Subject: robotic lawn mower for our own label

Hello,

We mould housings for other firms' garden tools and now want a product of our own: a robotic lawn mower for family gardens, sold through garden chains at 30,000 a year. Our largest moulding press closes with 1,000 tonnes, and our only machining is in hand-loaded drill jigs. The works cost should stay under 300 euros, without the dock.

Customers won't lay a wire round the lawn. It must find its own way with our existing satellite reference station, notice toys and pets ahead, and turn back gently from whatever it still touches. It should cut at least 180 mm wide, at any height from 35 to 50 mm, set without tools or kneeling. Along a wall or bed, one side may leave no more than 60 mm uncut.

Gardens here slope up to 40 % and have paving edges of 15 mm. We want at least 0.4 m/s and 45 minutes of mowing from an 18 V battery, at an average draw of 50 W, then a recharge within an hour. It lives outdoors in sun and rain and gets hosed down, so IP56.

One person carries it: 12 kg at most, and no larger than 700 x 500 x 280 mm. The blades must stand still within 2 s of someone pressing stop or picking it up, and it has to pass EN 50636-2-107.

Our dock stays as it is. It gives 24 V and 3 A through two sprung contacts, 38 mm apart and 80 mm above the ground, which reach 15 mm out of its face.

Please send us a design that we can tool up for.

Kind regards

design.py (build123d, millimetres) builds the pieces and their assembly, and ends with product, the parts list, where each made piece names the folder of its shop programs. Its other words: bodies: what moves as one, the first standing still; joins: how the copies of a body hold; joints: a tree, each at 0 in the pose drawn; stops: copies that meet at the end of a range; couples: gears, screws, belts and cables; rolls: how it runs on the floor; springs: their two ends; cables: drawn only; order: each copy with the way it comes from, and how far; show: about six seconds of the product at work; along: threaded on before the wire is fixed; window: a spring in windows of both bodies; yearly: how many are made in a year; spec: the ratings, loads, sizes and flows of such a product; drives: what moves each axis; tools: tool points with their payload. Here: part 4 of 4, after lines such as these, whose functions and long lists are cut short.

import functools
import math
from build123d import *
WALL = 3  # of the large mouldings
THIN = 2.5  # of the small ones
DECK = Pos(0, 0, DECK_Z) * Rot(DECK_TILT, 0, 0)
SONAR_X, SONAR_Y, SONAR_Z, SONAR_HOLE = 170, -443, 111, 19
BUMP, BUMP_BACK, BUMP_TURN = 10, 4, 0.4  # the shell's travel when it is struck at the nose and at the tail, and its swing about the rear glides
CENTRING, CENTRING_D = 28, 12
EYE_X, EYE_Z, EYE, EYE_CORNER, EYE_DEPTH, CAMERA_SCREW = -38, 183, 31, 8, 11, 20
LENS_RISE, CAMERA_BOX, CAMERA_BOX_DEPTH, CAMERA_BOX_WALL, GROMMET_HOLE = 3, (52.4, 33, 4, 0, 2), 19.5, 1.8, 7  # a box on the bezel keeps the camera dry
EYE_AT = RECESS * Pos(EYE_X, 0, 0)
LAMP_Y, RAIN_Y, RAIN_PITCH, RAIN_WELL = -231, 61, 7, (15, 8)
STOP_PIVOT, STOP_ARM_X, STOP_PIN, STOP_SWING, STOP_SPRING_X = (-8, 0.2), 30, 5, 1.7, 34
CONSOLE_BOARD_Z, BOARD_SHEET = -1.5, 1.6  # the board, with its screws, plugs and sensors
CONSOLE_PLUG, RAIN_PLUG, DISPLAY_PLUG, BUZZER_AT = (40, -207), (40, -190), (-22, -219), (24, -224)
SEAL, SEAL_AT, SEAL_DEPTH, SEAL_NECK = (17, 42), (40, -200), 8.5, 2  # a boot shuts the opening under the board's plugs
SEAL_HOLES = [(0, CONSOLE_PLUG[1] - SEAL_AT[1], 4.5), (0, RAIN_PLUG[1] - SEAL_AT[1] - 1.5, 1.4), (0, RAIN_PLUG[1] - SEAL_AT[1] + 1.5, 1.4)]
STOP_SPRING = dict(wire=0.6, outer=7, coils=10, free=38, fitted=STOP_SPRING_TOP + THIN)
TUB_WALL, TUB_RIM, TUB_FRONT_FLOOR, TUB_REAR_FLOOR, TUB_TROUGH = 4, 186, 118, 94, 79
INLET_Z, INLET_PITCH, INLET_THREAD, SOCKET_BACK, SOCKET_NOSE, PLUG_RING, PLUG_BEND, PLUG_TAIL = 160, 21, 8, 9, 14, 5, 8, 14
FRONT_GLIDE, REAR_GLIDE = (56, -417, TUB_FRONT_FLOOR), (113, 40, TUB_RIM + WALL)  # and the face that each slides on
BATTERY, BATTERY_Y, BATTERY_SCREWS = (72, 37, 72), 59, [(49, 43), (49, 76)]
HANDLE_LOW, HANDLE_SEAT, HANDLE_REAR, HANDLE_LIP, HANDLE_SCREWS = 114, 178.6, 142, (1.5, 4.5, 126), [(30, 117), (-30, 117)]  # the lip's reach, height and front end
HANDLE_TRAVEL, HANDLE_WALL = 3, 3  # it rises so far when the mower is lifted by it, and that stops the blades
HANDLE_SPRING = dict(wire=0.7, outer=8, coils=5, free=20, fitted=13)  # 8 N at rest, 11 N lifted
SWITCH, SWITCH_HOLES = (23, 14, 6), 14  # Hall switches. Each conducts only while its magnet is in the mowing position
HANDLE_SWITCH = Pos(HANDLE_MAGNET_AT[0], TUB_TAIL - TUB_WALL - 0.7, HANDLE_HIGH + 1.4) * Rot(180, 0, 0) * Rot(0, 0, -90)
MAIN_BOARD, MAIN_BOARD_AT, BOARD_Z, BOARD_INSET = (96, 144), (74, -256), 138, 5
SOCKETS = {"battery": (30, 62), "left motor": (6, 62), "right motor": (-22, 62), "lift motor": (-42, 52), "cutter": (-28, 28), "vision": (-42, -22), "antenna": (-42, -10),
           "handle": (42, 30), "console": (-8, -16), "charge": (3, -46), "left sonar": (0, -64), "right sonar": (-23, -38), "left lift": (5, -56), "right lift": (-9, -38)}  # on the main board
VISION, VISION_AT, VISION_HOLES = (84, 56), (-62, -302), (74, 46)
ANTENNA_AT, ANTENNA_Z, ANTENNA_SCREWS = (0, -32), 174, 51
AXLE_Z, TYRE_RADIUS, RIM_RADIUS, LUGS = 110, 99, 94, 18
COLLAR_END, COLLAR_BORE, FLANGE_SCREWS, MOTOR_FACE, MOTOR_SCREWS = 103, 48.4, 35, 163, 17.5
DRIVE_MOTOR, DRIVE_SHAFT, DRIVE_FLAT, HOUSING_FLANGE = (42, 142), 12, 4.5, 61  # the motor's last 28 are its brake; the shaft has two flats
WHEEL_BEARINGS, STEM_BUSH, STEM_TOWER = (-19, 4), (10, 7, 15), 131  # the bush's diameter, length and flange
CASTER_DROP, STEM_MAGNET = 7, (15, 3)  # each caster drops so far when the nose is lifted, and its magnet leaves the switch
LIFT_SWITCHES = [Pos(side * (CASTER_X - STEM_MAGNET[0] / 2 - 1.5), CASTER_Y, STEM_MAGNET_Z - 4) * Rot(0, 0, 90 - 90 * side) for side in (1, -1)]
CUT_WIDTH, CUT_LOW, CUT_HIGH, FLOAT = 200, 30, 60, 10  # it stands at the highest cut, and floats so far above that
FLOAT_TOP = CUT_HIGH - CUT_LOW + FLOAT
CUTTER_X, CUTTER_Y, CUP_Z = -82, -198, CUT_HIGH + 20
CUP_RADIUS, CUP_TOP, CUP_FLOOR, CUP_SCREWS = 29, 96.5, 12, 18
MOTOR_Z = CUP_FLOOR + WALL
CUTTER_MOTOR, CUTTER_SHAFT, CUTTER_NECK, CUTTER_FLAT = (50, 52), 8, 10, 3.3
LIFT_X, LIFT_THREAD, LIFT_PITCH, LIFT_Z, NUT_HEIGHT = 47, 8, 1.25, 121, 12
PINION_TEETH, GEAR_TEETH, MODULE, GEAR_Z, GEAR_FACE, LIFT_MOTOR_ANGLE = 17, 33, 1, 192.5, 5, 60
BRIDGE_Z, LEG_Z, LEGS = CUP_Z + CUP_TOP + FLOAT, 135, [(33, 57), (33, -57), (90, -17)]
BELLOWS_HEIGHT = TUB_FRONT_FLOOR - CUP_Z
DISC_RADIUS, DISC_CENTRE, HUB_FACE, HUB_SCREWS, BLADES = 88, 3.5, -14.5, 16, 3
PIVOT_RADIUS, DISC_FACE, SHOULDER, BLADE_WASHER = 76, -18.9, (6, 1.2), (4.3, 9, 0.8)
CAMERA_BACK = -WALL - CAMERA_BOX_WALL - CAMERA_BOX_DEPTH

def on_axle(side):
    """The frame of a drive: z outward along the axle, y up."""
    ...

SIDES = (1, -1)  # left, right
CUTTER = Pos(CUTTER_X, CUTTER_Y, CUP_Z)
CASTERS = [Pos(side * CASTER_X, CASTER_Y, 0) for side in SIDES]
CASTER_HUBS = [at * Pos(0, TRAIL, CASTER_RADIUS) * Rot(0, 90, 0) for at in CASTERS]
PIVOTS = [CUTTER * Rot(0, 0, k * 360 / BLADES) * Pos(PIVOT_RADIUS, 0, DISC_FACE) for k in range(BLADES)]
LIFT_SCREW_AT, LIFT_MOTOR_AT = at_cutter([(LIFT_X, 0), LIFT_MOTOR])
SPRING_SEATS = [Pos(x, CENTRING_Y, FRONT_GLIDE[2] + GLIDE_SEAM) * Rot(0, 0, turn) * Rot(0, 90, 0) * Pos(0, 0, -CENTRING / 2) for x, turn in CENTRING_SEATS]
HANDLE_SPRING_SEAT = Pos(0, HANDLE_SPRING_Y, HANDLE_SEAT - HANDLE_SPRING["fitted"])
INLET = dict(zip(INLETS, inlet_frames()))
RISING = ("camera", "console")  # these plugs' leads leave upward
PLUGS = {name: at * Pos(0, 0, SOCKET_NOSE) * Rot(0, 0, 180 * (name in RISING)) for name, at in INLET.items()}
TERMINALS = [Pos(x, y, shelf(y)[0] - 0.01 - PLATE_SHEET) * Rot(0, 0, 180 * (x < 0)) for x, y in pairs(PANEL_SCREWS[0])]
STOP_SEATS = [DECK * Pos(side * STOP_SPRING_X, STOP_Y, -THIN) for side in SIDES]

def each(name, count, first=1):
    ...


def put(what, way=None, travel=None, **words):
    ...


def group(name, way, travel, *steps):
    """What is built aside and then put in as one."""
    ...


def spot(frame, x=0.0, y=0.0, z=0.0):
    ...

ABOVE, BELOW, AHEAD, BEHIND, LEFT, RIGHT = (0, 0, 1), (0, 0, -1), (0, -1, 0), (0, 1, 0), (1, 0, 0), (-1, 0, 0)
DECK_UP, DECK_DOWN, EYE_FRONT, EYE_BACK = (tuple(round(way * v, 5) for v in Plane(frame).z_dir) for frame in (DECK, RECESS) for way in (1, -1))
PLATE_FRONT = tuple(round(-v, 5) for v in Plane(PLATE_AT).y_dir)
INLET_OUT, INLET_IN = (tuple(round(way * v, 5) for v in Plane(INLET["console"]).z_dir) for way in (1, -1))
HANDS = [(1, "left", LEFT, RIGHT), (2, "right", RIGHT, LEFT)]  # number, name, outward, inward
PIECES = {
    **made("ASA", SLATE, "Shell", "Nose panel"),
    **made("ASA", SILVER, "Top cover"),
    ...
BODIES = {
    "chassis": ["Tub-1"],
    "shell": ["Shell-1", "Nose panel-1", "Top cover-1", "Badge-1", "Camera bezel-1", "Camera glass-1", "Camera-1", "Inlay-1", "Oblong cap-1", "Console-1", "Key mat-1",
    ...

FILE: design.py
JOINS = [
    ["Cable seal-1", "Top cover-1", "press"],  # threaded on the leads before their plugs are crimped, and drawn as a loose piece
    ["Vent-1", "Lid-1", "snap"], *[[name, "Stop key-1", "glue"] for name in each("Stop magnet", 2)],
    ["Display-1", "Console board-1", "glue"], ["Console gasket-1", "Top cover-1", "glue"],  # both are self-adhesive
    ["Lift gear-1", "Lift screw-1", "press"], ["Lift pinion-1", "Lift motor shaft-1", "press"],  # on a knurl and on a flat
    ["Camera glass-1", "Camera bezel-1", "glue"], ["Camera cover-1", "Camera bezel-1", "glue"], ["Display window-1", "Console-1", "glue"],  # each with a closed bead
    ["Camera grommet-1", "Camera cover-1", "snap"],
    *[[name, "Top cover-1", "glue"] for name in ("Badge-1", "Camera bezel-1", "Inlay-1", "Oblong cap-1")],
    *[[name, "Disc-1", "press"] for name in each("Blade insert", BLADES)],  # knurled, and melted in with a hot tip
    *[[name, "Console-1", "glue"] for name in each("Rain pin", 2)],
    *[[name, "Shell-1", "press"] for name in ("Upper glide plate-1", *each("Upper glide", 2))],
    *[[name, "Front beam-1", "press"] for name in each("Stem bush", 4)], ["Handle magnet-1", "Handle-1", "press"],  # the tub's shelf shuts the magnet in its well
    *[[name, "Motor cup-1", "press"] for name in each("Ball bushing", 2)],
]
JOINTS = [
    {"name": "height", "type": "slide", "on": "chassis", "moves": "lift nut", "at": [*LIFT_SCREW_AT, CUP_Z + CUP_TOP - WALL], "axis": ABOVE,
     "range": [CUT_LOW - CUT_HIGH, 0]},
    {"name": "lift screw", "type": "hinge", "on": "chassis", "moves": "lift screw", "at": [*LIFT_SCREW_AT, BRIDGE_Z], "axis": ABOVE},
    {"name": "lift rotor", "type": "hinge", "on": "chassis", "moves": "lift rotor", "at": [*LIFT_MOTOR_AT, BRIDGE_Z], "axis": ABOVE},
    # the cup floats up until it meets the bridge: 40 from the lowest cut, 10 from the highest
    {"name": "float", "type": "slide", "on": "lift nut", "moves": "carrier", "at": spot(CUTTER, z=CUP_TOP), "axis": ABOVE, "range": [0, FLOAT_TOP],
     "after": {"height": CUT_LOW - CUT_HIGH}, "holds_by": "load"},
    {"name": "disc", "type": "hinge", "on": "carrier", "moves": "disc", "at": spot(CUTTER), "axis": ABOVE},
    *[{"name": f"blade {k}", "type": "hinge", "on": "disc", "moves": f"blade {k}", "at": spot(at, z=-SHOULDER[1] / 2), "axis": ABOVE} for k, at in enumerate(PIVOTS, 1)],
    # the shell also rises on its glides by SHELL_LIFT, which is play here and no joint
    {"name": "bump", "type": "turn-slide", "on": "chassis", "moves": "shell", "at": [0, *REAR_GLIDE[1:]], "axis": BEHIND, "about": ABOVE,
     "range": {"slide": [-BUMP_BACK, BUMP], "turn": [-BUMP_TURN, BUMP_TURN]}},
    {"name": "stop", "type": "hinge", "on": "shell", "moves": "stop key", "at": spot(DECK, 0, *STOP_PIVOT), "axis": LEFT, "range": [0, STOP_SWING]},
    {"name": "handle", "type": "slide", "on": "chassis", "moves": "handle", "at": [0, HANDLE_SCREWS[0][1], HANDLE_SEAT], "axis": ABOVE, "range": [0, HANDLE_TRAVEL]},
]
for k, hand, _, _ in HANDS:
    BODIES[f"{hand} wheel"] = [f"{name}-{k}" for name in ("Drive shaft", "Axle bearing inner", "Wheel", "Hub insert", "Tyre", "Wheel washer", "Wheel nut", "Wheel cap")]
    BODIES[f"{hand} caster"] = [f"{name}-{k}" for name in ("Caster arm", "Stem spacer", "Stem magnet", "Stem clip", "Hub spacer", "Hub clip")]
    BODIES[f"{hand} caster"] += each("Hub bearing inner", 2, 2 * k - 1)  # a sliding fit, between spacer and clip
    BODIES[f"{hand} caster wheel"] = [f"{name}-{k}" for name in ("Caster wheel", "Caster tyre", "Caster cap")] + each("Hub bearing outer", 2, 2 * k - 1)
    JOINS += [[f"{a}-{k}", f"{b}-{k}", how] for a, b, how in (
        ("Tyre", "Wheel", "overmould"), ("Hub insert", "Wheel", "press"), ("Wheel cap", "Wheel", "snap"), ("Axle bearing outer", "Motor housing", "press"), ("Shaft seal", "Motor housing", "press"),
        ("Caster tyre", "Caster wheel", "overmould"), ("Caster cap", "Caster wheel", "snap"), ("Stem clip", "Caster arm", "clamp"), ("Hub clip", "Caster arm", "clamp"),
        ("Stem spacer", "Caster arm", "glue"), ("Hub spacer", "Caster arm", "glue"),  # retaining compound; each also stands against a bend
        ("Stem magnet", "Caster arm", "glue"), ("Sonar", "Sonar sleeve", "press"))]
    JOINS += [[f"Sonar sleeve-{k}", "Shell-1", "snap"]]
    JOINS += [[ring, f"Caster wheel-{k}", "press"] for ring in each("Hub bearing outer", 2, 2 * k - 1)]
    JOINTS += [
        {"name": f"{hand} wheel", "type": "hinge", "on": "chassis", "moves": f"{hand} wheel", "at": spot(on_axle(SIDES[k - 1]), z=MOTOR_FACE + 5), "axis": LEFT},
        {"name": f"{hand} swivel", "type": "turn-slide", "on": "chassis", "moves": f"{hand} caster", "at": spot(CASTERS[k - 1], z=(TUB_FRONT_FLOOR + STEM_TOWER) / 2), "axis": ABOVE,
         "range": {"slide": [-CASTER_DROP, 0], "turn": [-180, 180]}, "holds_by": "load", "lifted": True},  # it turns all round
        {"name": f"{hand} caster wheel", "type": "hinge", "on": f"{hand} caster", "moves": f"{hand} caster wheel", "at": spot(CASTER_HUBS[k - 1]), "axis": LEFT},
    ]


def bearing(name, k):
    return [f"{name} bearing outer-{k}", f"{name} bearing inner-{k}"]


def drive_steps(k, hand, out, back):
    unit = group(f"{hand} drive", out, 130, put(f"Motor housing-{k}"), put([f"Drive motor-{k}", f"Drive shaft-{k}"], back, 120),
                 put(each("Sealing washer", 4, 4 * k - 3), out, 12), put(each("Drive motor screw", 4, 4 * k - 3), out, 20),
                 put(bearing("Axle", k), out, 50), put(f"Shaft seal-{k}", out, 45), put(f"O-ring-{k}", back, 95))
    return [*unit, put(each("Housing screw", 4, 4 * k - 3), out, 30)]


def overmoulded(tyre):
    return put(tyre, in_place="poured")  # injected round the wheel in a second mould


def caster_steps(k, hand, *_):
    wheel = group(f"{hand} caster wheel", LEFT, 60, put(f"Caster wheel-{k}"), overmoulded(f"Caster tyre-{k}"),
                  put(bearing("Hub", 2 * k - 1), RIGHT, 15), put(bearing("Hub", 2 * k), LEFT, 25))
    caster = group(f"{hand} caster", BELOW, 50, put(f"Caster arm-{k}"), put(f"Hub spacer-{k}", LEFT, 45), *wheel, put(f"Hub clip-{k}", LEFT, 20),
                   put(f"Caster cap-{k}", LEFT, 10), put(f"Stem spacer-{k}", ABOVE, 40))
    return [put(f"Stem bush-{2 * k - 1}", BELOW, 20), put(f"Stem bush-{2 * k}", ABOVE, 15), *caster, put(f"Stem magnet-{k}", ABOVE, 15), put(f"Stem clip-{k}", ABOVE, 10),
            put(f"Lift switch-{k}", ABOVE, 15), put(each("Switch screw", 2, 2 * k - 1), ABOVE, 15)]


def wheel_steps(k, hand, out, back):
    return [*group(f"{hand} wheel", out, 60, put(f"Wheel-{k}"), overmoulded(f"Tyre-{k}"), put(f"Hub insert-{k}", back, 36)),
            put(f"Wheel washer-{k}", out, 25), put(f"Wheel nut-{k}", out, 25), put(f"Wheel cap-{k}", out, 15)]


ORDER = [
    put("Tub-1"), put([*each("Socket", 6), "Console socket-1"], INLET_IN, 20), put(each("Socket nut", 7), INLET_OUT, 15), put(each("Guide rod", 3), ABOVE, 75),
    *group("lift screw", ABOVE, 75, put("Lift screw-1"), put("Lift nut-1", BELOW, 50)),
    *group("carrier", ABOVE, 140, put("Motor cup-1"), put(each("Ball bushing", 2), ABOVE, 25), put("Cup seal-1", ABOVE, 100),
           put(["Cutter motor-1", "Cutter shaft-1"], ABOVE, 120), put(each("Cutter motor screw", 4), BELOW, 25)),
    *group("bridge", ABOVE, 70, put("Lift bridge-1"), put(["Lift motor-1", "Lift motor shaft-1"], BELOW, 65), put(each("Lift motor screw", 2), ABOVE, 15),
           put("Lift pinion-1", ABOVE, 10)),
    put(each("Bridge screw", 3), ABOVE, 80), put("Lift gear-1", ABOVE, 15),
    *group("front axle", BELOW, 40, put("Front beam-1"), *caster_steps(*HANDS[0]), *caster_steps(*HANDS[1])), put(each("Beam screw", 4), BELOW, 30),
    put("Bellows-1", BELOW, 70), put("Bellows ring-1", BELOW, 70), put(each("Ring screw", 6), BELOW, 20), put("Disc guard-1", BELOW, 30), put(each("Guard screw", 4), BELOW, 30),
    *drive_steps(*HANDS[0]), *drive_steps(*HANDS[1]),
    put(["Main board-1", "Vision computer-1"], ABOVE, 60), put(each("Board screw", 10), ABOVE, 60),
    {"group": "handle", "steps": [put("Handle-1"), put("Handle magnet-1", ABOVE, 12), put("Handle spring-1", ABOVE, 15)]}, put("@handle", path=[[0, 0, -8], [0, 50, 0]]),
    put(each("Handle washer", 2), ABOVE, 10), put(each("Handle screw", 2), ABOVE, 25), put("Lid gasket-1", ABOVE, 20),
    *group("lid", ABOVE, 40, put("Lid-1"), put("Antenna-1", BELOW, 30), put("Ground plane-1", BELOW, 15), put(each("Antenna screw", 4), BELOW, 15),
           put("Handle switch-1", BELOW, 15), put(each("Switch screw", 2, 5), BELOW, 15), put(["Vent-1", "Bump magnet-1"], ABOVE, 20), put("Magnet screw-1", ABOVE, 15)),
    put(each("Lid screw", 14), ABOVE, 25),
    *wheel_steps(*HANDS[0]), *wheel_steps(*HANDS[1]),
    put([*each("Plug", 6), "Console plug-1"], INLET_OUT, 8),  # the finished top hangs over the chassis meanwhile, on the loops of its leads
    *group("top", ABOVE, 220, put("Shell-1"),
           *group("nose panel", BELOW, 50, put("Nose panel-1"), put(each("Charging plate", 2), PLATE_FRONT, 35)),
           put(each("Ring terminal", 2), BELOW, 50), put(each("Terminal washer", 2), BELOW, 50), put(each("Panel screw", 4), BELOW, 50),
           put(each("Sonar sleeve", 2), AHEAD, 25), put(each("Sonar", 2), BEHIND, 15),
           *group("cover", ABOVE, 60, put("Top cover-1"), put("Badge-1", ABOVE, 10),
                  *group("camera", EYE_BACK, 12, put("Camera bezel-1"), put("Camera glass-1", EYE_FRONT, 5), put("Camera-1", EYE_BACK, 10),
                         put(each("Camera screw", 2), EYE_BACK, 12), put("Camera cover-1", EYE_BACK, 22), put("Camera grommet-1", EYE_BACK, 6)),
                  put(["Inlay-1", "Oblong cap-1", "Console gasket-1"], DECK_UP, 20), put(each("Stop spring", 2), DECK_UP, 15),
                  *group("console", DECK_UP, 35, put("Console-1"), put("Display window-1", DECK_UP, 5), put(each("Rain pin", 2), DECK_UP, 12), put("Key mat-1", DECK_DOWN, 15),
                         *group("stop key", DECK_DOWN, 35, put("Stop key-1"), put(each("Stop magnet", 2), DECK_DOWN, 10)),
                         *group("console board", DECK_DOWN, 15, put("Console board-1"), put("Display-1", DECK_UP, 10))),
                  put(each("Keypad washer", 4), DECK_DOWN, 5), put(each("Console screw", 4) + each("Keypad screw", 4), DECK_DOWN, 18), put("Cable seal-1", DECK_DOWN, 12)),
           put(each("Cover screw", 6), BELOW, 55), put(["Upper glide plate-1", *each("Upper glide", 2)], BELOW, 70)),
    put(each("Centring spring", 3), BELOW, 120), put("Lower glide plate-1", BELOW, 120), put(each("Lower glide", 2), BELOW, 30), put(each("Glide screw", 4), BELOW, 120),
    put("Battery-1", BELOW, 85), put("Battery pad-1", BELOW, 50), put("Battery cover-1", BELOW, 45), put(each("Battery screw", 4), BELOW, 40),
    put("Disc hub-1", BELOW, 40), put("Hub washer-1", BELOW, 10), put("Hub screw-1", BELOW, 15),
    *group("disc", BELOW, 25, put("Disc-1"), put(each("Blade insert", BLADES), BELOW, 10), put(each("Blade washer", BLADES), BELOW, 10), put(each("Blade", BLADES), BELOW, 10),
           put(each("Blade screw", BLADES), BELOW, 12)),
    put(each("Disc screw", 3), BELOW, 15), put("Skid-1", BELOW, 10), put(each("Skid screw", 2), BELOW, 15),
]


def lead(d, finish, *stops):
    """A cable through stops, each a point or (point, direction); a body's name among them holds for those that follow."""
    body, through = "chassis", []
    for stop in stops:
        if isinstance(stop, str):
            body = stop
        else:
            through.append([body, *map(list, stop)] if len(stop) == 2 else [body, list(stop)])
    for before, here, after in zip(through, through[1:], through[2:]):
        if len(here) == 2:
            come, go = Vector(here[1]) - Vector(before[1]), Vector(after[1]) - Vector(here[1])
            here.append([round(v, 3) for v in (come / come.length ** 2 + go / go.length ** 2).normalized()])
    return {"d": d, "finish": finish, "through": through}


def socket(name, high=6):
    x, y = SOCKETS[name]
    return (MAIN_BOARD_AT[0] + x, MAIN_BOARD_AT[1] + y, BOARD_Z + BOARD_SHEET + high), BELOW


def inlet(name):
    return spot(INLET[name], z=-SOCKET_BACK), BEHIND


def plug(name, x=0.0):
    return spot(PLUGS[name], x, -PLUG_TAIL, PLUG_BEND), ABOVE if name in RISING else BELOW


def switch_end(at, way):
    return spot(at, -SWITCH[1], 0, SWITCH[2] / 2), way


def through_boot(k):
    x, y, _ = SEAL_HOLES[k]
    return [(spot(DECK, SEAL_AT[0] + x, SEAL_AT[1] + y, z), DECK_UP) for z in (-THIN - WALL - SEAL_DEPTH, CONSOLE_BOARD_Z - 6)]


def handed(side, *points):
    return [(side * x, y, z) for x, y, z in points]


def outer_leads(k, hand, out, back):
    """One side's lift switch, sonar, charging plate and rain pin."""
    side = SIDES[k - 1]
    return [
        lead(2.5, SHEATH, plug(f"{hand} lift"), *handed(side, (66, -378, 133), (74, -385, 133)), switch_end(LIFT_SWITCHES[k - 1], out)),
        lead(3, SHEATH, plug(f"{hand} sonar"), *handed(side, (56, -366, 128), (86, -362, 127), (112, -358, 126), (146, -340, 124)), "shell", *handed(side, (168, -362, 118)),
             ((side * SONAR_X, SONAR_Y + 20, SONAR_Z), AHEAD)),
        lead(2.4, ("red rubber", "black rubber")[k - 1], plug("charge", side * 1.3), *handed(side, (4, -376, 134), (18, -389, 134)), "shell",
             *handed(side, (31, -412, 136), (27, -445, 132), (34, -461, 110), (72, -458, 96), (69, -458, 79), (48, -461, 81)), (spot(TERMINALS[k - 1], 12, 0, -1.9), back)),
        lead(SEAL_HOLES[k][2], SHEATH, "shell", (spot(DECK, side * RAIN_PITCH / 2, RAIN_Y, 0.5), BELOW), (1 + 4 * side, 55, 217), (4 + 4 * side, 24, 212), (16 + 4 * side, -50, 211), (38 + 5 * side, -130, 209),
             (40 + 9 * side, -168, 204), (40 + 6 * side, -186 - side, 200), *through_boot(k)),
    ]


MOTOR_END, SHEATH = MOTOR_FACE - DRIVE_MOTOR[1], "black rubber"

# Rails, all on the main board:
#   18 V, 10 A, from the battery through the fuse; the charger feeds it with 21 V, held to 3 A, from the dock's 24 V on the nose plates, which a diode keeps dead otherwise
#   5 V, 3 A, from a step-down converter that the power key or the dock latches on: vision computer, camera, antenna, sonars
#   3.3 V, 0.5 A, from a regulator: controller, inertial unit, stop latch, console, Hall sensors and switches
# Drivers and inputs:
#   each wheel motor (limited to 2.5 A) and the cutter (6 A): a three-phase driver with a current limit, a shunt and a fault line, and one lead with three phases and the Hall sensors
#     The wheel motors' leads also feed their brakes, which hold unless the controller and the stop latch both release them
#   lift motor (limited to 0.3 A): an H-bridge, and one lead with both poles and the encoder
#   stop key (two Hall switches on the console board), handle switch and both lift switches: each line is low only while its magnet is in the mowing position.
#     The key, the handle, both casters dropped, or the watchdog trip the stop latch: it brakes the wheels, halts the lift, and puts the cutter on its brake resistors
#   watchdog: the controller feeds it only while the console's magnetic sensor answers
#   keys, display, buzzer, rain pins, and the three-axis Hall sensor that tells which way the shell is pushed or lifted: the console board, and its lead
#   camera: USB to the vision computer; antenna and vision computer: a serial port each; sonars: a timer input each
# No lead passes through the lid. The loops let the battery be drawn out to its plug, the lid be stood beside the tub, and the top be raised 130 at the nose and unplugged
CABLES = [
    lead(5, "red rubber", ((0, BATTERY_Y, TUB_REAR_FLOOR + BATTERY[2] + 5), ABOVE), (18, 63, 195), (55, 80, 169), (55, 81, 136), (62, 59, 116), (74, 29, 134), (78, 9, 166),
         (79, -115, 171), (98, -177, 175), socket("battery", 10)),
    lead(5, SHEATH, ((MOTOR_END + 5, 1 - DRIVE_MOTOR[0] / 2, AXLE_Z), AHEAD), (40, -85, 142), (67, -139, 165), (76, -172, 175), socket("left motor", 10)),
    lead(5, SHEATH, ((-MOTOR_END - 5, 1 - DRIVE_MOTOR[0] / 2, AXLE_Z), AHEAD), (18, -91, 142), (44, -140, 166), (50, -172, 175), socket("right motor", 10)),
    lead(5, SHEATH, "carrier", (spot(CUTTER, -14, 0, MOTOR_Z + CUTTER_MOTOR[1]), ABOVE), (spot(CUTTER, -14, 0, 80), ABOVE), (spot(CUTTER, -14, -24, 104), AHEAD),
         "chassis", (-101, -272, 171), (-68, -295, 173), (14, -254, 178), (37, -236, 171), socket("cutter", 10)),
    lead(3, SHEATH, ((LIFT_MOTOR_AT[0] + 11, LIFT_MOTOR_AT[1], BRIDGE_Z - 47), LEFT), (8, -178, 152), (26, -195, 160), socket("lift motor")),
    lead(3, SHEATH, ((*ANTENNA_AT, ANTENNA_Z), BELOW), (5, -41, 158), (56, -70, 162), (24, -140, 178), (40, -200, 180), (52, -244, 178), (38, -262, 162), socket("antenna")),
    lead(2.5, SHEATH, switch_end(HANDLE_SWITCH, AHEAD), (-28, 68, 176), (-58, 44, 164), (-50, -20, 152), (4, -100, 156), (48, -134, 150), (93, -167, 155), (114, -209, 161), socket("handle")),
    lead(3.5, SHEATH, ((VISION_AT[0] + 36, VISION_AT[1] + 9, BOARD_Z + 8), ABOVE), (-9, -289, 165), (16, -282, 165), socket("vision")),
    # from the sockets in the tub's wall
    lead(2.5, SHEATH, inlet("right lift"), (-56, -322, 171), (0, -308, 178), (54, -297, 167), socket("right lift")),
    lead(3, SHEATH, inlet("right sonar"), (-29, -320, 170), (0, -311, 171), (40, -298, 162), socket("right sonar")),
    lead(3.5, SHEATH, inlet("camera"), (-25, -316, 157), ((VISION_AT[0] + 36, VISION_AT[1] - 9, BOARD_Z + 8), BELOW)),
    lead(4, SHEATH, inlet("charge"), (17, -316, 162), (63, -307, 169), socket("charge", 9)),
    lead(4, SHEATH, inlet("console"), (26, -314, 169), (55, -285, 167), socket("console")),
    lead(3, SHEATH, inlet("left sonar"), (49, -326, 161), (65, -321, 159), socket("left sonar")),
    lead(2.5, SHEATH, inlet("left lift"), (67, -324, 163), (76, -315, 158), socket("left lift")),
    # from their plugs
    lead(3.5, SHEATH, plug("camera"), (-10, -378, 192), (19, -388, 194), "shell", (50, -395, 197), (66, -395, 176), (50, -394, 157), (-24, -393, 160), (-62, -390, 157), (-79, -384, 177),
         (-67, -372, 198), (-45, -376, 194), (spot(EYE_AT, 0, LENS_RISE, CAMERA_BACK - CAMERA_BOX_WALL - 1.5), EYE_FRONT), (spot(EYE_AT, 0, LENS_RISE, -EYE_DEPTH - 9), EYE_FRONT)),
    lead(SEAL_HOLES[0][2], SHEATH, plug("console"), (27, -363, 191), (50, -346, 197), (100, -322, 196), (123, -263, 195), (112, -214, 195), "shell",
         (spot(DECK, CONSOLE_PLUG[0] + 15.5, CONSOLE_PLUG[1], -29.5), RIGHT), (spot(DECK, CONSOLE_PLUG[0] + 4.5, CONSOLE_PLUG[1], -25), (-1, 0, 1)), *through_boot(0)),
    *outer_leads(*HANDS[0]), *outer_leads(*HANDS[1]),
]

product = {
    "name": "Robotic lawn mower",
    "yearly": 30000,
    "pieces": PIECES,
    "bodies": BODIES,
    "joins": JOINS,
    "joints": JOINTS,
    "couples": [
        {"follows": "lift screw", "drive": "height", "ratio": -360 / LIFT_PITCH, "between": ["Lift screw-1", "Lift nut-1"]},
        {"follows": "lift rotor", "drive": "lift screw", "ratio": -GEAR_TEETH / PINION_TEETH, "between": ["Lift pinion-1", "Lift gear-1"]},
    ],
    "stops": [
        {"joint": "float", "at": 0, "between": ["Motor cup-1", "Lift nut-1"]}, {"joint": "float", "at": FLOAT_TOP, "between": ["Motor cup-1", "Lift bridge-1"]},
        {"joint": "stop", "at": 0, "between": ["Stop key-1", "Console-1"]}, {"joint": "stop", "at": STOP_SWING, "between": ["Stop key-1", "Top cover-1"]},
        *[{"joint": "bump.slide", "at": end, "between": ["Upper glide plate-1", "Front beam-1"]} for end in (-BUMP_BACK, BUMP)],
        {"joint": "handle", "at": 0, "between": ["Handle washer-1", "Tub-1"]}, {"joint": "handle", "at": HANDLE_TRAVEL, "between": ["Handle-1", "Tub-1"]},
        *[{"joint": f"{hand} swivel.slide", "at": end, "between": [f"{stop}-{k}", f"Stem bush-{bush}"]} for k, hand, _, _ in HANDS
          for end, stop, bush in ((0, "Stem spacer", 2 * k - 1), (-CASTER_DROP, "Stem magnet", 2 * k))],
    ],
    "springs": [
        # the bellows is a seal that stretches and folds with the cup, and is not there to spring
        {"copy": "Bellows-1", "from": ["carrier", spot(CUTTER)], "to": ["chassis", spot(CUTTER, z=BELLOWS_HEIGHT)]},
        *[{"copy": f"Centring spring-{k}", "from": ["chassis", spot(at)], "to": ["shell", spot(at, z=CENTRING)], "window": True} for k, at in enumerate(SPRING_SEATS, 1)],
        *[{"copy": f"Stop spring-{k}", "from": ["shell", spot(at)], "to": ["stop key", spot(at, z=STOP_SPRING["fitted"])]} for k, at in enumerate(STOP_SEATS, 1)],
        {"copy": "Handle spring-1", "from": ["handle", spot(HANDLE_SPRING_SEAT)], "to": ["chassis", spot(HANDLE_SPRING_SEAT, z=HANDLE_SPRING["fitted"])]},
    ],
    "drives": [
        *[{"joint": f"{hand} wheel", "by": [f"Drive motor-{k}", f"Drive shaft-{k}"], "rated": 3, "peak": 7, "speed": 234} for k, hand, _, _ in HANDS],
        {"joint": "disc", "by": ["Cutter motor-1", "Cutter shaft-1"], "rated": 0.2, "peak": 0.3, "speed": 18000},
        {"joint": "height", "by": ["Lift motor-1", "Lift motor shaft-1"], "rated": 50, "peak": 120, "speed": 3},
    ],
    "tools": [{"on": "Disc-1", "at": [CUTTER_X, CUTTER_Y, CUT_HIGH], "payload_kg": 0}],
    "rolls": {"along": AHEAD, "wheels": [[f"{hand} {joint}", f"{tyre}-{k}"] for k, hand, _, _ in HANDS for joint, tyre in (("wheel", "Tyre"), ("caster wheel", "Caster tyre"))]},
    "cables": CABLES,
    "order": ORDER,
    "show": [
        {"move": {"height": CUT_LOW - CUT_HIGH, "disc": -720}, "seconds": 1.5},
        {"move": {"roll": 500, "disc": -3600}, "seconds": 2, "steady": True},
        {"move": {"bump.slide": BUMP, "float": FLOAT_TOP / 2, "disc": -3960}, "seconds": 0.4},
        {"move": {"bump.slide": 0, "float": 0, "left swivel.turn": 180, "right swivel.turn": -180, "disc": -4320}, "seconds": 0.6},
        {"move": {"roll": 300, "height": 0, "disc": -5400}, "seconds": 1.3},
        {"move": {"stop": STOP_SWING}, "seconds": 0.3},
    ],
    "spec": {"size": [620, 445, 250], "grams": 11200, "volts": 18, "watts": 50, "run_hours": 0.75, "ip": 56},
}
